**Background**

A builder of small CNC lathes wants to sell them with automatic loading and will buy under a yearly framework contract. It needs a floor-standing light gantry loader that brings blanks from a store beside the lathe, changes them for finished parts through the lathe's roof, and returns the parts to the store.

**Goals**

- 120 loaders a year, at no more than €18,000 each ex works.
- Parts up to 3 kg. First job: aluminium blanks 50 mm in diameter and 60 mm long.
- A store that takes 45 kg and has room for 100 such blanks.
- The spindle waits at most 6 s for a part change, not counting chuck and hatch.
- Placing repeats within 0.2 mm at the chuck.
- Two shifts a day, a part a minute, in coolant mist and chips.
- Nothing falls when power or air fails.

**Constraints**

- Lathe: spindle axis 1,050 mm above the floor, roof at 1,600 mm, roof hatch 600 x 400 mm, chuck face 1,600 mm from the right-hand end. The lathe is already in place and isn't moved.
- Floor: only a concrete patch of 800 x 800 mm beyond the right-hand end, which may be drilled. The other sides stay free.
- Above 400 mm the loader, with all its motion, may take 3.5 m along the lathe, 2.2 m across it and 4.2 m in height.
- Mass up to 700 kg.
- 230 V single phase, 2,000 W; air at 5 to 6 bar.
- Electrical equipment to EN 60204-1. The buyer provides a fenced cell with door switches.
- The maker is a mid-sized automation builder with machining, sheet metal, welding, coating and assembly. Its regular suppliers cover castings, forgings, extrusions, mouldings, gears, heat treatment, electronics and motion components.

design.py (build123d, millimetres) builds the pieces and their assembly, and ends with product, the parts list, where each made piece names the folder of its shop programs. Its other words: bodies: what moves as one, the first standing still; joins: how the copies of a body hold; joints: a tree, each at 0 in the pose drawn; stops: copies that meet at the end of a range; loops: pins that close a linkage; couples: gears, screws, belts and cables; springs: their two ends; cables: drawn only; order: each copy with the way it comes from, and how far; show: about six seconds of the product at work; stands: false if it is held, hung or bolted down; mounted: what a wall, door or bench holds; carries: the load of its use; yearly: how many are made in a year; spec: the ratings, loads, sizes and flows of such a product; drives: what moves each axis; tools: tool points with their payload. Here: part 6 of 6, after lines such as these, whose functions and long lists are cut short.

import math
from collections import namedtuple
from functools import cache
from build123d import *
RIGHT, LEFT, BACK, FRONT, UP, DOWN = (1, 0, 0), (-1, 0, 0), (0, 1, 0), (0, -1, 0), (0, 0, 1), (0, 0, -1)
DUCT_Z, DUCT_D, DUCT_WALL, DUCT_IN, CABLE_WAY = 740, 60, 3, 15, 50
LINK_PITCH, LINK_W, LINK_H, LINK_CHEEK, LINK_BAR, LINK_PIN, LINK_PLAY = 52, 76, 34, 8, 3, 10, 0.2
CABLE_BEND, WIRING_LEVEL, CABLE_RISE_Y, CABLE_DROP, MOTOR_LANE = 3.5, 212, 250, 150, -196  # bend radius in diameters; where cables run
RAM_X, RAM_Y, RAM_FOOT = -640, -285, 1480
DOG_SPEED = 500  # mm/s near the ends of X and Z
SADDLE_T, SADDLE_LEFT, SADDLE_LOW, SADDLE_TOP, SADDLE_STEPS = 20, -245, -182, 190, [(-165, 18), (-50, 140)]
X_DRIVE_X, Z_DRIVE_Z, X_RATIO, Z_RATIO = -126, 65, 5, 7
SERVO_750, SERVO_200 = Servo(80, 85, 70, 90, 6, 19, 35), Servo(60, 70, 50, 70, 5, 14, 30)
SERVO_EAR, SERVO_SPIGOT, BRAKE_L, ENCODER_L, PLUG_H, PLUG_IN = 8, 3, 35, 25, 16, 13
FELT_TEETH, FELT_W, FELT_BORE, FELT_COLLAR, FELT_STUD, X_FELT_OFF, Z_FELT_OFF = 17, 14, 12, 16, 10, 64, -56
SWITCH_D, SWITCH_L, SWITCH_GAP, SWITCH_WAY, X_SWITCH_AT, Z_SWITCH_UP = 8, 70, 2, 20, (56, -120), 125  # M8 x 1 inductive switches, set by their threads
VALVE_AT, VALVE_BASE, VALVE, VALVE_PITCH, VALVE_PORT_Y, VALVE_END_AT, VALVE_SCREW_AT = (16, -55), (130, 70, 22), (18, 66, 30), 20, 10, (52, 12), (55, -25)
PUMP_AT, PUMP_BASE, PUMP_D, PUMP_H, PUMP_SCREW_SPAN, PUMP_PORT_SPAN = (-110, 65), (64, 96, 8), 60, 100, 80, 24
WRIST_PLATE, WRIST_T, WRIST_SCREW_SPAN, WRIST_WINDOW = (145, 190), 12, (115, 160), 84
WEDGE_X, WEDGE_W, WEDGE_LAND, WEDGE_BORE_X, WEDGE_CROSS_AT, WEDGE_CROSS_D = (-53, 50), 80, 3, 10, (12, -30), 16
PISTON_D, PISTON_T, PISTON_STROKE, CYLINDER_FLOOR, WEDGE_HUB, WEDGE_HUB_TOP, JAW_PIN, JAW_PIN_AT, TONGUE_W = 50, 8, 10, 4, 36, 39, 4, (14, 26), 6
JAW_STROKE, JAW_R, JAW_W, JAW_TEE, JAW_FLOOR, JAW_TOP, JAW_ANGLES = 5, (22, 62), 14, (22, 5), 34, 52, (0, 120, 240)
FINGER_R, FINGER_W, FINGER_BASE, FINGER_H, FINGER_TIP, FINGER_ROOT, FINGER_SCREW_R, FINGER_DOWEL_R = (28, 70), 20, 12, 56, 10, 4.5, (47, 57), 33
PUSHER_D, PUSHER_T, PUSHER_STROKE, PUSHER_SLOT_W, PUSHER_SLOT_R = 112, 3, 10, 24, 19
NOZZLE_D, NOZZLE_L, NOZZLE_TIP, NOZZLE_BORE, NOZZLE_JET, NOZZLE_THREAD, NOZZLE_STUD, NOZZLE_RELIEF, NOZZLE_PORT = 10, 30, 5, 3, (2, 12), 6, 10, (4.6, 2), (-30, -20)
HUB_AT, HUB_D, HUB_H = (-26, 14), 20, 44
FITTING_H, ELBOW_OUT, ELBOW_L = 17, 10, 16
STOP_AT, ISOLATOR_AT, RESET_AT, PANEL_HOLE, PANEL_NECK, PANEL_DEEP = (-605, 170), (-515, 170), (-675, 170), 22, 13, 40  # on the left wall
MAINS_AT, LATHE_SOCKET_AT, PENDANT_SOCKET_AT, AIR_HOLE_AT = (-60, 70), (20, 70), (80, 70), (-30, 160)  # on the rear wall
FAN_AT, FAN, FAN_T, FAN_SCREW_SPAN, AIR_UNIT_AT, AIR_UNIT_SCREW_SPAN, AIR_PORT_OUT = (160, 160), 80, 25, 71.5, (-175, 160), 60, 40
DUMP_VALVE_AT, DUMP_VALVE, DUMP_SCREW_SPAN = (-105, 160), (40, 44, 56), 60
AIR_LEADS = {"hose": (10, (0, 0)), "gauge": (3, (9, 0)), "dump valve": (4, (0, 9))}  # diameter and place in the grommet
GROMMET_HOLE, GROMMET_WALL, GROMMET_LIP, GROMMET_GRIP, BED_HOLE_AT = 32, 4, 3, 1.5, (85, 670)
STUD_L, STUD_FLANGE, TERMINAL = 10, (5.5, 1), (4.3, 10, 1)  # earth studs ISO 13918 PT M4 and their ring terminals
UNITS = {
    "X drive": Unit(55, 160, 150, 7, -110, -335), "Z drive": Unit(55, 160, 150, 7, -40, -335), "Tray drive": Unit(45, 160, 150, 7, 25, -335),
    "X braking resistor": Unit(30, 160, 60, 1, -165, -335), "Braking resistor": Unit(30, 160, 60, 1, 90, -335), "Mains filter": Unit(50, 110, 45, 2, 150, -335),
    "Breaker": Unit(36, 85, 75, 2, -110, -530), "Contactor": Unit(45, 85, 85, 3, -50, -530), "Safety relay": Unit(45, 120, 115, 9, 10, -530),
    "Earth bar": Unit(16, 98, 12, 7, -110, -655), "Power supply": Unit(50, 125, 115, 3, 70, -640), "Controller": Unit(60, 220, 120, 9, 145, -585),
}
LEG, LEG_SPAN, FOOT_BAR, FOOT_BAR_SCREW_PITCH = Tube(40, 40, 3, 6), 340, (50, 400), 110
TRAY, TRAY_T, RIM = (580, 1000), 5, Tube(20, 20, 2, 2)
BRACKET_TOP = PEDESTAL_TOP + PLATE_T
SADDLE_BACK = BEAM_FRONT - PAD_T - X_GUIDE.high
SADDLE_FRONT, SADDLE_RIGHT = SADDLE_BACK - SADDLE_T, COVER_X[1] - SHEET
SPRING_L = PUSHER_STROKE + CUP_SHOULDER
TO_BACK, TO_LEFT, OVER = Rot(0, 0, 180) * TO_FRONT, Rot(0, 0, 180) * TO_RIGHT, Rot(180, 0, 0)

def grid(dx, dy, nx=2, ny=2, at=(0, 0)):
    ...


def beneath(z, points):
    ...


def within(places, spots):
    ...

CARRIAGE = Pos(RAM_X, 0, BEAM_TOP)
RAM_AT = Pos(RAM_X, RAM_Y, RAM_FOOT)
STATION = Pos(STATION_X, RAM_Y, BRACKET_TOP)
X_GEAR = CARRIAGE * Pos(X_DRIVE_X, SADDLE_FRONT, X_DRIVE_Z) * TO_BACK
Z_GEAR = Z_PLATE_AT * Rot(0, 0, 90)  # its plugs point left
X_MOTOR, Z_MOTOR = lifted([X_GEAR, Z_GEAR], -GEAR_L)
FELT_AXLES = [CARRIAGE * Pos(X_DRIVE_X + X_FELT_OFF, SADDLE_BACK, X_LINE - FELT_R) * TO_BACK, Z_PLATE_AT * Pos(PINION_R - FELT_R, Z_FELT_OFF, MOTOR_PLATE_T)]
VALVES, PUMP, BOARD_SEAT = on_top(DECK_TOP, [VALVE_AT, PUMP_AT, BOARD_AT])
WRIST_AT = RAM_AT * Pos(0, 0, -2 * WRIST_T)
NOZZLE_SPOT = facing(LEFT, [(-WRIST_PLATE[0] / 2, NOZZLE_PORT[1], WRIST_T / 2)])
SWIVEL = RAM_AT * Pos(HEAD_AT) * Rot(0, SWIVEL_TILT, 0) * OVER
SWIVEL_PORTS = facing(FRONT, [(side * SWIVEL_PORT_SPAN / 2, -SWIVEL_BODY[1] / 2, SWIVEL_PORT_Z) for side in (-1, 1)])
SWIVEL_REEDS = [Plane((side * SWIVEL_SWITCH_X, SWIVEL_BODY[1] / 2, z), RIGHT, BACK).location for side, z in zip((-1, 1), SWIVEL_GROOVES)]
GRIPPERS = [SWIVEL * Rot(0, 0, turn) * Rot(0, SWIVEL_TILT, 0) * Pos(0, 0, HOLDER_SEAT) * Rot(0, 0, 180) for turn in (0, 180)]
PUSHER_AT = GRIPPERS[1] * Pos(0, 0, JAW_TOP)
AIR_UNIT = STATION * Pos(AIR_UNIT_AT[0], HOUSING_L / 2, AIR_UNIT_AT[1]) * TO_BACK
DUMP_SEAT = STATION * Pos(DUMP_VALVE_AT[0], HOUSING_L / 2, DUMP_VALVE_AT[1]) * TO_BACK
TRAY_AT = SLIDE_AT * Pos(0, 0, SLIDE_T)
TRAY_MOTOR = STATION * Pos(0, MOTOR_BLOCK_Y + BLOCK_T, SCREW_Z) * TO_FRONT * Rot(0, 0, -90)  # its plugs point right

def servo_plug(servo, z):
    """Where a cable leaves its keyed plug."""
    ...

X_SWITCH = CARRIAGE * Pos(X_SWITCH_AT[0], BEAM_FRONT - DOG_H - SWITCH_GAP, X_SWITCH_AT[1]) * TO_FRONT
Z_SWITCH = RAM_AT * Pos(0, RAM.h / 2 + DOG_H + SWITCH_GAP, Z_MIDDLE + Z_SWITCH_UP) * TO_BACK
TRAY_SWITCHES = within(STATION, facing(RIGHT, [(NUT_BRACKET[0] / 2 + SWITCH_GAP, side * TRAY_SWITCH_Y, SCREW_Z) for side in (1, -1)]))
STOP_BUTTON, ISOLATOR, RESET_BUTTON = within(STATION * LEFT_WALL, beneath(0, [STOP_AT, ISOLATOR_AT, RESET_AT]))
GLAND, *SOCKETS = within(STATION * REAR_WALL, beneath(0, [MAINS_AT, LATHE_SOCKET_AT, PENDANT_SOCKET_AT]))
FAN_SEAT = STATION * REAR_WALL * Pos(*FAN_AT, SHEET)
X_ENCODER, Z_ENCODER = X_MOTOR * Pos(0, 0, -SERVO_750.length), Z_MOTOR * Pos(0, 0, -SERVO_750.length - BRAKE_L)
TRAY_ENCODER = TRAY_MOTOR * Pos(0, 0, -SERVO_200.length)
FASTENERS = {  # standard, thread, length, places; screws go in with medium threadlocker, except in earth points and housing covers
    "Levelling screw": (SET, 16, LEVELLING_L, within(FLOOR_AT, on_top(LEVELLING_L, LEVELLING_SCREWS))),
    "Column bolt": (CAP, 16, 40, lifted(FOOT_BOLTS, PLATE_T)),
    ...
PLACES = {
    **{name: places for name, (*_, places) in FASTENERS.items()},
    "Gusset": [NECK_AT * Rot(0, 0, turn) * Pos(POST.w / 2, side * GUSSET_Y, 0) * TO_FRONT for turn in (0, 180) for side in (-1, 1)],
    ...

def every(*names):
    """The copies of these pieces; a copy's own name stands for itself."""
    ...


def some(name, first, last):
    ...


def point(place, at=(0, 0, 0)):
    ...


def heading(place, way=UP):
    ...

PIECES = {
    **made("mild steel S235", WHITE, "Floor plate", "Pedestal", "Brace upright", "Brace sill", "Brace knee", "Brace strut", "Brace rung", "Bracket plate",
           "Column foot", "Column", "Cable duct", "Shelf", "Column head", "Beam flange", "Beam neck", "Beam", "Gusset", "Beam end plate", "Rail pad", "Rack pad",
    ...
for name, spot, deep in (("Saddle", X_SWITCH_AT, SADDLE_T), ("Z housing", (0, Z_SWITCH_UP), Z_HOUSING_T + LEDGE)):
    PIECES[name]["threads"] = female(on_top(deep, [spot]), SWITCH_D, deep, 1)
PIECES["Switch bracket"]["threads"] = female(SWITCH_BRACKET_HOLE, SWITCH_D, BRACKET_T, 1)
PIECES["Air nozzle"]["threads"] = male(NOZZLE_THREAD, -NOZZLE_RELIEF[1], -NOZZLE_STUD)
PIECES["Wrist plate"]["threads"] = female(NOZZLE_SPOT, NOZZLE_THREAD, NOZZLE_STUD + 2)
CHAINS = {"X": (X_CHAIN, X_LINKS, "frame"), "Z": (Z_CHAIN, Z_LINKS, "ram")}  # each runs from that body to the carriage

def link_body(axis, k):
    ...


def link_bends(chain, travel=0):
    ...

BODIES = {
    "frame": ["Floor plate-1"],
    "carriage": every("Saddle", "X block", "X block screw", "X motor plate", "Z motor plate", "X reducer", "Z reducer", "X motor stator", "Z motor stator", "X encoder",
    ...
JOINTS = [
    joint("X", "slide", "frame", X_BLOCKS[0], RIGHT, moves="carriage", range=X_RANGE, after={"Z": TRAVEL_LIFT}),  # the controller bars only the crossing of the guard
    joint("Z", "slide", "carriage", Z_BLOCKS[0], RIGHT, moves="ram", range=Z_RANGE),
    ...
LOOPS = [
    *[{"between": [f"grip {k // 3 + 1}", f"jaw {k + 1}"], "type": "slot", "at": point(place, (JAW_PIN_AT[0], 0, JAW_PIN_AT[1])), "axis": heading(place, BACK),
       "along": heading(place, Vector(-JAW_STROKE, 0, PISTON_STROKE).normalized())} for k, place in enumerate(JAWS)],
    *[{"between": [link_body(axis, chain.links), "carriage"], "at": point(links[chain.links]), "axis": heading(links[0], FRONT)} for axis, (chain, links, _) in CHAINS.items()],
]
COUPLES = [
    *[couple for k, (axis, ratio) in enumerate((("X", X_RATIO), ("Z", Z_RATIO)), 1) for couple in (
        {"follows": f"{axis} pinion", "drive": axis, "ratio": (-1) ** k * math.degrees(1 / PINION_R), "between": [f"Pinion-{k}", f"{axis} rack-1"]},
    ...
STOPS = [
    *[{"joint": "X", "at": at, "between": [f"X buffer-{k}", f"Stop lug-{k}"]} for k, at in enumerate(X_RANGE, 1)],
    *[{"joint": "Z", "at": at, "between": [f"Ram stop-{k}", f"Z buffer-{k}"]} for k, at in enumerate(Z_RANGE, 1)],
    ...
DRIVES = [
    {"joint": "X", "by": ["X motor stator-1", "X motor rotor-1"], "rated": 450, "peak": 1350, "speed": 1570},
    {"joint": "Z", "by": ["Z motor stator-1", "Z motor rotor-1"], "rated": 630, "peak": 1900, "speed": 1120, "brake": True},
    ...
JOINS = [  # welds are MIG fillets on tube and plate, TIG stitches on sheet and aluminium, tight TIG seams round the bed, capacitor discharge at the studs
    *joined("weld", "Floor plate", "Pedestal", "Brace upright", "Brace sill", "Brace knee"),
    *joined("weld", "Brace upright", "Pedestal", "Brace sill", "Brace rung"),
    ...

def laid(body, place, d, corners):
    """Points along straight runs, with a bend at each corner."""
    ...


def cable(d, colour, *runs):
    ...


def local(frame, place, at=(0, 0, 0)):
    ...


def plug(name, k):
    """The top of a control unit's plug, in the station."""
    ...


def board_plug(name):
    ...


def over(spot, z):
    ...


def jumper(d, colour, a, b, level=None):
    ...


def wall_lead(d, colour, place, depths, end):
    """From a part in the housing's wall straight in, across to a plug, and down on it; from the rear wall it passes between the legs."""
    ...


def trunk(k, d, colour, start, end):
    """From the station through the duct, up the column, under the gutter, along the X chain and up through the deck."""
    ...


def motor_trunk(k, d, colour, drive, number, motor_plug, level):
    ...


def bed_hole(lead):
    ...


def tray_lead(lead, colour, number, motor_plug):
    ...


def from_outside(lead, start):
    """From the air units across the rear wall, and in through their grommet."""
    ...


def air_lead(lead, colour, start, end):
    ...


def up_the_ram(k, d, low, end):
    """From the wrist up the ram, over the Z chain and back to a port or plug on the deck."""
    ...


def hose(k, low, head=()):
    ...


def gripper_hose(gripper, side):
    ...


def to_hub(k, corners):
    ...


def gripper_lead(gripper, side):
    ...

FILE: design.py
def into_wedge(spot, start, out, x):
    """From a side of the swivel into the wedge's cross hole."""
    a, b = (local(RAM_AT, SWIVEL * spot, (0, 0, by)) for by in (start, out))
    z = WEDGE_CROSS_AT[1] - 2 * WRIST_T
    return [a, b, (x, b[1], z), (x, math.copysign(5, b[1]), z)]


def switch_lead(body, frame, switch, way):
    start, clear = (local(frame, switch, (0, 0, SWITCH_L + by)) for by in (0, 12))
    return cable(3, "grey", laid(body, frame, 3, [start, *way(clear)]))


def oil_line(k, way):
    start = point(PUMP, (*grid(0, PUMP_PORT_SPAN, 1, 2)[k], PUMP_H))
    level, lane = start[2] + 20, MOTOR_LANE + 14 + 6 * k
    return cable(4, "amber", laid("carriage", CARRIAGE, 4, [start, over(start, level), (lane, start[1], level), *way(lane, level)]))

X_OIL, Z_OIL = local(CARRIAGE, FELT_AXLES[0], (0, 0, -FELT_STUD)), local(CARRIAGE, FELT_AXLES[1], (0, 0, FELT_COLLAR + FELT_W + 3))
AIR_OUT, AIR_IN = local(STATION, AIR_UNIT, (-21, 0, AIR_PORT_OUT)), point(VALVES, (-VALVE_END_AT[0], -VALVE_END_AT[1], VALVE_BASE[2] + PLUG_H))
DUMP_IN, DUMP_OUT = (local(STATION, DUMP_SEAT, (side * DUMP_VALVE[0] / 2, 0, AIR_PORT_OUT)) for side in (1, -1))
DUMP_PLUG = local(STATION, DUMP_SEAT, (-DUMP_VALVE[0] / 4, AIR_LEADS["dump valve"][1][1], DUMP_VALVE[2] + PLUG_H / 2))
GAUGE, MAINS_END = local(STATION, AIR_UNIT, (-18, 0, 2 * AIR_PORT_OUT + 6)), local(STATION, ISOLATOR, (0, -4, -PANEL_DEEP))
EARTH_GREEN, EARTH_LUGS = "#7fb52a", within(PLACES["Earth terminal"], beneath(TERMINAL[2], [(TERMINAL[1] / 2 + 1, 0)]))
VALVE_PLUG, HUB_TOP = point(VALVES, (*VALVE_END_AT, VALVE_BASE[2] + PLUG_H)), (*HUB_AT, HUB_H - WRIST_T)

CABLES = [
    cable(10, "black", [["frame", point(GLAND, (0, 0, 150)), heading(GLAND, DOWN)]],
          laid("frame", STATION, 10, [local(STATION, GLAND), local(STATION, GLAND, (0, 0, -80)), (MAINS_AT[0], CABLE_RISE_Y, WIRING_LEVEL),
                                      (MAINS_AT[0], MAINS_END[1] + 100, WIRING_LEVEL), (MAINS_END[0] + 50, *MAINS_END[1:]), MAINS_END])),
    wall_lead(7, "black", ISOLATOR * Pos(0, 5), (PANEL_DEEP, 70), plug("Breaker", 0)),
    jumper(7, "black", plug("Breaker", 1), plug("Mains filter", 0), WIRING_LEVEL - 10),
    wall_lead(3, EARTH_GREEN, GLAND * Pos(7, 0), (PANEL_NECK, 80), plug("Earth bar", 6)),
    *[wall_lead(3, EARTH_GREEN, lug, (0, 25), plug("Earth bar", k)) for k, lug in enumerate(EARTH_LUGS[:5])],
    jumper(3, EARTH_GREEN, local(STATION, EARTH_LUGS[5]), plug("Earth bar", 5), WIRING_LEVEL - 12),
    jumper(7, "black", plug("Mains filter", 1), plug("Contactor", 0)),
    jumper(6, "black", plug("Contactor", 0), plug("Power supply", 0)),
    jumper(6, "black", plug("Contactor", 2), plug("X drive", 0)),
    *[jumper(d, colour, plug(a, k), plug(b, k)) for k, d, colour in ((0, 6, "black"), (1, 4, "yellow"), (2, 5, "blue"), (6, 4, "red"))
      for a, b in (("X drive", "Z drive"), ("Z drive", "Tray drive"))],
    jumper(4, "yellow", plug("Safety relay", 3), plug("Tray drive", 1)),
    jumper(5, "blue", plug("Controller", 7), plug("Tray drive", 2)),
    jumper(6, "red", plug("Z drive", 3), plug("Braking resistor", 0)),
    jumper(6, "red", plug("X drive", 3), plug("X braking resistor", 0)),
    jumper(4, "red", plug("Power supply", 1), plug("Tray drive", 6)),
    jumper(4, "red", plug("Power supply", 1), plug("Controller", 0)),
    jumper(4, "red", plug("Power supply", 1), plug("Safety relay", 1)),
    jumper(4, "yellow", plug("Safety relay", 2), plug("Contactor", 1)),
    wall_lead(5, "yellow", STOP_BUTTON, (PANEL_DEEP, 90), plug("Safety relay", 0)),
    *[wall_lead(4, "yellow", socket * Pos(6, 0), (PANEL_DEEP, 90), plug("Safety relay", k)) for k, socket in enumerate(SOCKETS, 4)],
    wall_lead(4, "yellow", RESET_BUTTON, (PANEL_DEEP, 90), plug("Safety relay", 6)),
    air_lead("dump valve", "yellow", DUMP_PLUG, plug("Safety relay", 7)),
    jumper(4, "yellow", plug("Safety relay", 8), plug("Controller", 8)),
    *[wall_lead(7, "grey", socket, (PANEL_DEEP, 90), plug("Controller", k)) for k, socket in enumerate(SOCKETS, 1)],
    *[wall_lead(2, colour, FAN_SEAT * Pos(x, 0, 0) * OVER, (FAN_T, 60), plug("Power supply", k)) for k, x, colour in ((1, -3, "red"), (2, 3, "black"))],
    air_lead("gauge", "grey", GAUGE, plug("Controller", 3)),
    cable(10, "blue", laid("frame", STATION, 10, [AIR_OUT, DUMP_IN])),
    tray_lead("motor", "orange", 5, TRAY_MOTOR * servo_plug(SERVO_200, PLUG_IN - SERVO_200.length)),
    tray_lead("encoder", "green", 4, TRAY_ENCODER * servo_plug(SERVO_200, -PLUG_IN)),
    *[switch_lead("frame", STATION, switch, lambda at: [(at[0] + 4 * k, *at[1:]), (at[0] + 4 * k, hole[1], at[2]), over(hole, at[2]), over(hole, WIRING_LEVEL),
                                                        (hole[0], -LEG_SPAN, WIRING_LEVEL), over(plug("Controller", 4 + k), WIRING_LEVEL), plug("Controller", 4 + k)])
      for k, (switch, hole) in enumerate(zip(TRAY_SWITCHES, (bed_hole("rear switch"), bed_hole("front switch"))))],
    motor_trunk(0, 6, "green", "Z drive", 4, Z_ENCODER * servo_plug(SERVO_750, -PLUG_IN), Z_DRIVE_Z),
    motor_trunk(1, 6, "green", "X drive", 4, X_ENCODER * servo_plug(SERVO_750, -PLUG_IN), 48),
    trunk(2, 9, "grey", [plug("Controller", 6), over(plug("Controller", 6), WIRING_LEVEL), (BED_HOLE_AT[0], -LEG_SPAN, WIRING_LEVEL)],
          lambda y, z: [(-15, y, z), (-15, y, 110), over(board_plug("trunk"), 110), board_plug("trunk")]),
    trunk(3, 10, "blue", [*from_outside("hose", DUMP_OUT), (AIR_HOLE_AT[0], -RAM_Y - CABLE_WAY / 4, DUCT_Z - BRACKET_TOP)],
          lambda y, z: [(-40, y, z), (-40, y, 125), over(AIR_IN, 125), AIR_IN]),
    motor_trunk(4, 9, "orange", "Z drive", 5, Z_MOTOR * servo_plug(SERVO_750, PLUG_IN - SERVO_750.length), Z_DRIVE_Z),
    motor_trunk(5, 8, "orange", "X drive", 5, X_MOTOR * servo_plug(SERVO_750, PLUG_IN - SERVO_750.length), 38),
    cable(6, "grey", laid("carriage", CARRIAGE, 6, [board_plug("valves"), over(board_plug("valves"), 100), over(VALVE_PLUG, 100), VALVE_PLUG])),
    switch_lead("carriage", CARRIAGE, X_SWITCH, lambda at: [at, over(at, SADDLE_TOP + 20), over(board_plug("X switch"), SADDLE_TOP + 20), board_plug("X switch")]),
    switch_lead("carriage", CARRIAGE, Z_SWITCH, lambda at: [(0, SADDLE_BACK + 18, at[2]), over(board_plug("Z switch"), at[2]), board_plug("Z switch")]),
    oil_line(0, lambda x, z: [(x, SADDLE_FRONT - 30, z), (x, SADDLE_FRONT - 30, -25), (X_OIL[0], SADDLE_FRONT - 30, -25), (X_OIL[0], SADDLE_FRONT - 30, X_OIL[2]), X_OIL]),
    oil_line(1, lambda x, z: [(x, Z_OIL[1] - 20, z), (x, Z_OIL[1] - 20, Z_OIL[2]), (Z_OIL[0], Z_OIL[1] - 20, Z_OIL[2]), Z_OIL]),
    *[gripper_hose(gripper, side) for gripper in (0, 1) for side in (0, 1)],
    *[hose(4 + k, into_wedge(port, FITTING_H, FITTING_H + 16, WEDGE_CROSS_AT[0] + 5 * k - 3)) for k, port in enumerate(SWIVEL_PORTS)],
    hose(6, [(*NOZZLE_PORT, FITTING_H - WRIST_T)]),
    cable(6, "grey", up_the_ram(7, 6, [HUB_TOP, over(HUB_TOP, 80)], board_plug("head"))),
    *[gripper_lead(gripper, side) for gripper in (0, 1) for side in (0, 1)],
    *[cable(2.5, "grey", to_hub(4 + k, into_wedge(spot, 0, 10, WEDGE_CROSS_AT[0]))) for k, spot in enumerate(SWIVEL_REEDS)],
]

# ---------------------------------------------------------------- Order of assembly


def put(way, travel, *names):
    return [{"put": every(*names), "from": way, "travel": travel}]


def first(*names):
    return [{"put": every(*names)}]


def fit(*names, travel=None):
    """Screws, pins and other round parts, each along its own axis."""
    steps = {}
    for copy in every(*names):
        name, _, number = copy.rpartition("-")
        way = tuple(heading(PLACES[name][int(number) - 1]))
        steps.setdefault((name, way), {"put": [], "from": way, "travel": travel or FASTENERS[name][2] + 10})["put"].append(copy)
    return list(steps.values())


def group(name, way, travel, *steps, **more):
    """Built aside, then brought to its place."""
    return [{"group": name, "steps": [step for run in steps for step in run]}, {"put": [f"@{name}"], **(more or {"from": way, "travel": travel})}]


def gear_unit(k, axis, place):
    return [*first(f"{axis} reducer", f"{axis} reducer output", f"{axis} reducer input"), *put(heading(place), 60, f"{axis} motor plate"),
            *fit(*some("Reducer screw", 4 * k - 3, 4 * k)), *fit(f"Pinion key-{k}", travel=15)]


def motor_on(k, axis, place, *extras):
    return put(heading(place, DOWN), 90, f"{axis} motor stator", f"{axis} motor rotor", f"{axis} encoder", *extras) + fit(*some("Motor screw", 4 * k - 3, 4 * k), travel=190)


def pinion_on(k):
    return fit(f"Pinion-{k}", f"Pinion washer-{k}", travel=45) + fit(f"Pinion screw-{k}")


def chain_in(axis, way, travel):
    """Each link's cheeks are sprung open over the pins of the last; the chain then goes in whole."""
    links = [{"put": [link], "in_place": "opened"} for link in every(f"{axis} chain link", f"{axis} chain eye end")]
    return group(f"{axis} chain", way, travel, first(f"{axis} chain pin end"), links)


def earthed(k, post=None):
    return fit(post or f"Earth stud-{k}", f"Earth terminal-{k}", f"Earth nut-{k}", travel=15)


def tray_switch_on(k):
    return group(f"tray switch {k}", UP, 120, first(f"Switch bracket-{k}"), fit(f"Proximity switch-{k + 2}", f"Switch nut-{k + 2}", travel=60))


def gripper_on(k):
    jaws, out = (3 * k - 2, 3 * k), heading(GRIPPERS[k - 1])
    return [*group(f"gripper {k}", out, 30, first(f"Gripper-{k}", f"Gripper piston-{k}", *some("Gripper jaw", *jaws)),
                   fit(*some("Air elbow", 2 * k - 1, 2 * k), *some("Reed switch", 2 * k - 1, 2 * k), travel=15), fit(*some("Finger dowel", *jaws)),
                   put(out, 20, *some("Finger", *jaws)), fit(*some("Finger screw", 6 * k - 5, 6 * k))), *fit(*some("Gripper screw", *jaws))]


ORDER = [
    *first("Floor plate"), *put(UP, 50, "Pedestal"), *put(UP, 50, "Brace upright"), *put(UP, 50, "Brace sill"), *put(UP, 150, "Brace knee"),
    *put(FRONT, 60, "Brace rung"), *put(FRONT, 60, "Brace strut"), *put(UP, 50, "Bracket plate"), *fit("Levelling screw"),
    *group("column", UP, 50, first("Column foot"), put(UP, 50, "Column"), put(UP, 50, "Column head"), put(BACK, 50, "Shelf"), put(RIGHT, 50, "Cable duct")),
    *fit("Column bolt"), *put(BACK, 30, "Jack bar"), *fit("Jack bar screw"),
    *group("beam", UP, 50, first("Beam"), put(DOWN, 50, "Beam neck"), put(DOWN, 50, "Gusset"), put(DOWN, 50, "Beam flange"), fit("Beam end plate", travel=30),
           put(FRONT, 30, "Rail pad-1", "Rail pad-3"), put(FRONT, 30, "Rail pad-2", "Rail pad-4"), put(FRONT, 30, "Rack pad"), put(FRONT, 30, "Stop lug"),
           put(BACK, 30, "Gutter arm"), put(UP, 50, "Chain gutter")),
    *put(UP, 10, "Beam washer"), *fit("Beam bolt", "Jack screw"), *put(FRONT, 60, "X rail"), *fit("X rail screw"), *put(FRONT, 60, "X rack"),
    *fit("X rack screw"), *put(FRONT, 60, "X switch dog"), *fit("X dog screw"), *put(RIGHT, 1700, "X block"), *put(DOWN, 30, "Drip pan"), *fit("Drip pan screw"),
    *group("saddle", FRONT, 60, first("Saddle"), put(FRONT, 30, "Drive post"), fit("Drive post screw"), put(BACK, 30, "Felt axle-1", "Felt pinion-1"),
           put(BACK, 40, "Nip guard"), fit("Nip guard screw", travel=50), put(UP, 30, "Chain post"), fit("Chain post screw"), fit("X buffer", travel=30)),
    *fit("X block screw"), *fit("Proximity switch-1", "Switch nut-1", travel=80),
    *group("X drive", FRONT, 80, gear_unit(1, "X", X_GEAR), motor_on(1, "X", X_GEAR), pinion_on(1)), *fit(*some("Motor plate screw", 1, 4)),
    *group("Z housing", FRONT, 30, first("Z housing"), put(FRONT, 30, "Z block"), fit("Z block screw"), fit("Z buffer", travel=30),
           put(BACK, 30, "Seat dowel-3", "Seat dowel-4"), put(BACK, 60, "Adjusting seat"), put(BACK, 30, "Seat dowel-1", "Seat dowel-2")),
    *fit("Z housing screw"),
    *group("Z drive", FRONT, 300, gear_unit(2, "Z", Z_GEAR)), *fit(*some("Motor plate screw", 5, 6)), *motor_on(2, "Z", Z_GEAR, "Z brake"),
    *group("ram", DOWN, 900, first("Ram"), put(DOWN, 30, "Ram flange"), put(DOWN, 20, *some("Wrist dowel", 1, 2)), put(LEFT, 20, "Ram grommet"),
           put(BACK, 30, "Z rail"), fit("Z rail screw"), put(BACK, 30, "Z switch dog"), fit("Z dog screw"),
           put(LEFT, 30, "Rack bar"), fit("Rack bar screw"), put(LEFT, 30, "Z rack"), fit("Z rack screw")),
    *put(BACK, 20, "Ram stop"), *fit("Ram stop screw"), *pinion_on(2), *fit(*some("Motor plate screw", 7, 8)),  # the mesh is set, and all four screws tightened
    *put(FRONT, 50, "Felt axle-2", "Felt pinion-2"), *put(FRONT, 60, "Z nip guard"), *fit("Z nip guard screw"),
    *group("Z switch", BACK, 110, first("Proximity switch-2"), fit("Switch nut-2", travel=40)),
    *put(LEFT, 30, "Chain guide"), *fit("Chain guide screw"), *chain_in("Z", UP, 350), *put(LEFT, 90, "Chain spacer"), *fit("Z chain screw", "Chain spacer screw"),
    *group("head", DOWN, 70, first("Wrist wedge"), fit(*some("Wrist dowel", 3, 6)), put(heading(SWIVEL), 30, "Swivel cylinder", "Swivel table"), fit("Swivel screw"),
           put(UP, 30, "Wrist plate"), fit("Wedge screw"), put(LEFT, 20, "Air nozzle"), fit("Air fitting", travel=15), put(UP, 20, "Switch hub"),
           fit("Damper", "Damper nut", *some("Reed switch", 5, 6), travel=35), fit("Holder dowel"), put(heading(SWIVEL), 30, "Gripper holder"),
           fit("Holder screw", "Gripper dowel"), gripper_on(1), gripper_on(2), put(LEFT, 70, "Pusher spring"),
           group("pusher", LEFT, 70, first("Pusher cup"), put(LEFT, 10, "Pusher disc"), put(RIGHT, 20, "Pusher bush")), put(LEFT, 70, "Pusher stem")),
    *put(UP, 10, "Wrist washer"), *fit("Wrist screw"), *put(UP, 20, "Ram cap"), *fit("Ram cap screw"),
    *put(BACK, 20, "Neck grommet"), *chain_in("X", UP, 250), *fit("Gutter screw"),
    *put(BACK, 360, "Deck"), *fit("Deck screw", "Chain driver screw"), *put(UP, 40, "Valve island", "Oil pump", "Board spacer"), *put(UP, 40, "Junction board"),
    *fit("Valve screw", "Pump screw", "Board screw"),
    *group("station", RIGHT, 500, first("Housing"), fit(*some("Housing nut", 1, 10), travel=10),
           group("bed", UP, 260, first("Bed"), put(UP, 70, "Bearer"), put(UP, 20, "Tray rail pad"), put(UP, 90, "Drive cross plate", "Idle cross plate", "Cable collar"),
                 put(FRONT, 20, "Bed front"), put(BACK, 20, "Bed rear"), put(BACK, 20, "Drain spout"), put(DOWN, 20, "Bed leg"), put(DOWN, 20, "Foot bar"), earthed(4),
                 fit("Bed nut", travel=10)),
           put(DOWN, 40, "Bed grommet"), earthed(5, "Earth bolt"),
           group("controls", FRONT, 550, first("Control plate"), put(UP, 20, *UNITS), fit("Unit screw")), fit("Control plate screw"),
           put(LEFT, 60, "Emergency stop button", "Isolator switch", "Reset button", "Duct grommet"), fit(*some("Panel nut", 1, 3), travel=45)),
    *fit("Station bolt"), *[{"put": [copy], "path": [[0, 0, 100], [0, 80, 0], [-200, 0, 0]]} for copy in every("Earth terminal-6", "Earth screw")],  # through the service opening
    *group("service cover", LEFT, 20, first("Service cover"), earthed(3), put(RIGHT, 20, "Door gasket")), *fit("Door screw"),
    *group("housing front", FRONT, 40, first("Housing front"), earthed(1), put(BACK, 40, "Front seal"), fit(*some("Housing end nut", 1, 3), travel=10)),
    *group("housing rear", BACK, 60, first("Housing rear"), earthed(2), put(FRONT, 40, "Rear seal"), fit(*some("Housing end nut", 4, 6), *some("Housing nut", 11, 18), travel=10),
           put(BACK, 60, "Mains gland", "Panel socket", "Air service unit", "Dump valve", "Air grommet"), fit(*some("Panel nut", 4, 6), travel=45), put(FRONT, 30, "Fan"),
           fit("Fan screw", "Air unit screw", "Dump valve screw")),
    *fit("Housing end screw"), *fit("Filter mat", "Air filter", travel=20), *fit("Filter screw"),
    *put(UP, 30, "Tray rail"), *fit("Tray rail screw"), *put(BACK, 900, "Tray block-2", "Tray block-4"), *put(FRONT, 400, "Tray block-1", "Tray block-3"),
    *fit("Block dowel", travel=120),
    *group("ball screw", UP, 120, first("Ball screw", "Ball nut"), put(FRONT, 100, "Nut bracket"), fit("Nut screw"),
           group("fixed block", BACK, 90, first("Fixed bearing block"), fit("Buffer-2", travel=20)),
           *[put(BACK, 60, f"Fixed bearing outer ring-{k}", f"Fixed bearing inner ring-{k}") for k in (1, 2)], put(BACK, 50, "Bearing spacer"), put(BACK, 50, "Bearing cap"),
           fit("Bearing cap screw"), put(BACK, 40, "Lock nut"), put(FRONT, 20, "Floating bearing outer ring", "Floating bearing inner ring"), put(FRONT, 10, "Circlip"),
           group("floating block", FRONT, 50, first("Floating bearing block"), fit("Buffer-1", travel=20)),
           group("tray motor", BACK, 60, first("Tray motor stator", "Tray motor rotor", "Tray encoder"), put(FRONT, 60, "Coupling"), put(FRONT, 70, "Motor block"),
                 fit("Tray motor screw", travel=125))),
    *fit("Block screw", travel=120), *tray_switch_on(1), *tray_switch_on(2), *fit("Switch bracket screw", travel=120),
    *put(UP, 30, "Nut shim"), *put(UP, 30, "Slide plate"), *fit("Tray block screw", "Nut bracket screw", "Tray pin"),
    *group("guard", RIGHT, 900, first("Guard floor"), put(RIGHT, 20, "Guard front"), put(BACK, 30, "Guard front tube"), put(UP, 30, "Guard left tube", "Guard right tube"),
           group("guard back", BACK, 80, first("Guard back"), put(FRONT, 30, "Guard back tube"))),
    *fit("Guard screw"),
    *group("tray", UP, 30, first("Tray"), put(UP, 30, "Long rim"), put(UP, 30, "Short rim"), put(DOWN, 30, "Tray rib")), *fit("Tray screw"),
    *group("cover", FRONT, 700, first("Cover shell"), put(LEFT, 30, "Cover side")), *fit("Cover screw"),
    *group("hood", BACK, 280, first("Cover hood"), fit("Hood nut", travel=10)), *fit("Hood screw"),
    *group("left trough end", LEFT, 40, first("Left trough end"), fit(*some("Trough nut", 1, 3), travel=10)),
    *group("right trough end", RIGHT, 40, first("Right trough end"), fit(*some("Trough nut", 4, 6), travel=10)),
    *fit("Trough end screw"), *put(FRONT, 40, "Trough front"), *fit("Trough front screw"),
]


# ---------------------------------------------------------------- One loading cycle

def stroke(axis, start, end, speed, **meanwhile):
    """A move counted in links, so that the axis' chain rolls with it; other joints go from one value to another meanwhile."""
    chain, way, count, steps = CHAINS[axis][0], 1 if end > start else -1, abs(end - start), []
    for k in range(1, count + 1):
        at = (start + way * k) * 2 * LINK_PITCH
        bends = zip(link_bends(chain, at if axis == "X" else -at)[:-2], link_bends(chain))
        move = {axis: at, **{link_body(axis, n): now - drawn for n, (now, drawn) in enumerate(bends, 1)},
                **{name: a + (b - a) * k / count for name, (a, b) in meanwhile.items()}}
        steps.append({"move": move, "seconds": 2 * LINK_PITCH / speed, "steady": True})
    return steps


SHOW = [
    *stroke("Z", 0, 3, 1000, tray=(0, 60)), *stroke("X", 0, 10, 1300, tray=(60, 220), swivel=(0, 180)),  # over the guard, the pusher's gripper turning down
    *stroke("Z", 3, -1, 1000, tray=(220, 260)), *stroke("Z", -1, -2, 500, pusher=(0, PUSHER_STROKE - 2)),
    {"move": {"grip 2": PISTON_STROKE}, "seconds": 0.2},  # takes a blank from the tray
    *stroke("Z", -2, 4, 1000), *stroke("X", 10, -9, 1500, tray=(260, 0)), *stroke("Z", 4, -3, 1000), *stroke("X", -9, -10, DOG_SPEED),
    {"move": {"grip 1": PISTON_STROKE}, "seconds": 0.2},  # takes the finished part from the lathe's chuck
    *stroke("X", -10, -9, DOG_SPEED), {"move": {"swivel": 0}, "seconds": 0.6}, *stroke("X", -9, -10, DOG_SPEED),
    {"move": {"grip 2": 0}, "seconds": 0.2},  # the pusher seats the blank
    *stroke("X", -10, -9, DOG_SPEED, pusher=(PUSHER_STROKE - 2, 0)), *stroke("Z", -3, 0, 1000),
]

product = {
    "name": "Floor-standing light gantry loader",
    "yearly": 120,
    "pieces": PIECES,
    "bodies": BODIES,
    "joins": JOINS,
    "joints": JOINTS,
    "stops": STOPS,
    "loops": LOOPS,
    "couples": COUPLES,
    "drives": DRIVES,
    "springs": [{"copy": "Pusher spring-1", "from": ["head", point(PUSHER_AT)], "to": ["pusher", point(PUSHER_AT, (0, 0, SPRING_L))]}],
    "tools": [*[{"on": f"Gripper-{k}", "at": point(place, (0, 0, JAW_TOP + FINGER_H)), "payload_kg": 3} for k, place in enumerate(GRIPPERS, 1)],
              {"on": "Tray-1", "at": point(TRAY_AT, (0, 0, TRAY_T)), "payload_kg": 45}],
    "carries": [{"on": ["Tray-1"], "newtons": 450}],
    # 230 V, 13 A: gland, isolator, breaker C16, filter; from there to the 24 V supply, and through the contactor to the three drives.
    # Earth: from the gland to the bar on the bare control plate; a lead each to housing, both its ends, service cover, bed and frame; each motor through its own cable.
    # 24 V, 5 A, from the power supply by red two-core leads: controller 0.5 A, safety relay, contactor and dump valve 0.5 A, junction board 0.5 A, fan 0.1 A,
    #   and from drive to drive their control supply, 1.5 A, and the Z brake's 0.5 A.
    # X, Z and tray motors: each from its own drive (17, 17 and 5.8 A peak) by an orange cable; their encoders by a green one. The Z drive's
    #   brake output shares the Z motor's cable. The X and Z drives each have a braking resistor.
    # Valve coils, X and Z switches: junction board, then the grey trunk cable to the controller. The six reed switches reach the board through the hub in the ram.
    # Tray switches, pressure switch, and the signals of the lathe and pendant sockets: to the controller, which runs the drives over a blue bus cable.
    # Safety relay, by yellow leads: the stop button; the cell's door switches and outside stop buttons through the lathe socket; the pendant's stop button and
    #   enabling switch through its socket; each on two channels. Its instant contacts give the drives a quick stop (X: 0.12 s, 90 mm), tell the controller and
    #   drop the dump valve; 0.5 s later it drops the contactor and the torque, and the Z brake is shut. Only the reset button, or the cell's own, starts it again.
    #   A drive without power shorts its motor's windings, so that no axis coasts.
    # Air, 5 to 6 bar: service unit, dump valve, blue 10 hose, valve island, seven 4 hoses to the swivel, the grippers and the nozzle. Without pilot air the swivel's
    #   valve centres and blocks it; each gripper keeps its air behind its own check valves, and its spring holds the blank if a hose bursts.
    "cables": CABLES,  # tied at both ends of each chain and bundled in the housing; the ties are left undrawn
    "order": ORDER,  # every weldment is finished and coated before anything is screwed to it, and cables go in before the covers
    "show": SHOW,
    "stands": False,  # it works inside a fenced cell, which is no part of the product
    "mounted": ["Floor plate-1"],  # by six M20 anchors, and grouted once it is level; without them it would tip
    "spec": {"grams": 535000, "volts": 230, "watts": 2000,
             "flows": [{"of": "air", "bar": 6, "in": point(WRIST_AT, (*NOZZLE_PORT, WRIST_T + FITTING_H - 2)),
                        "out": point(WRIST_AT * NOZZLE_SPOT[0], (0, 0, NOZZLE_L - 2)), "bore": 1.5}]},
}
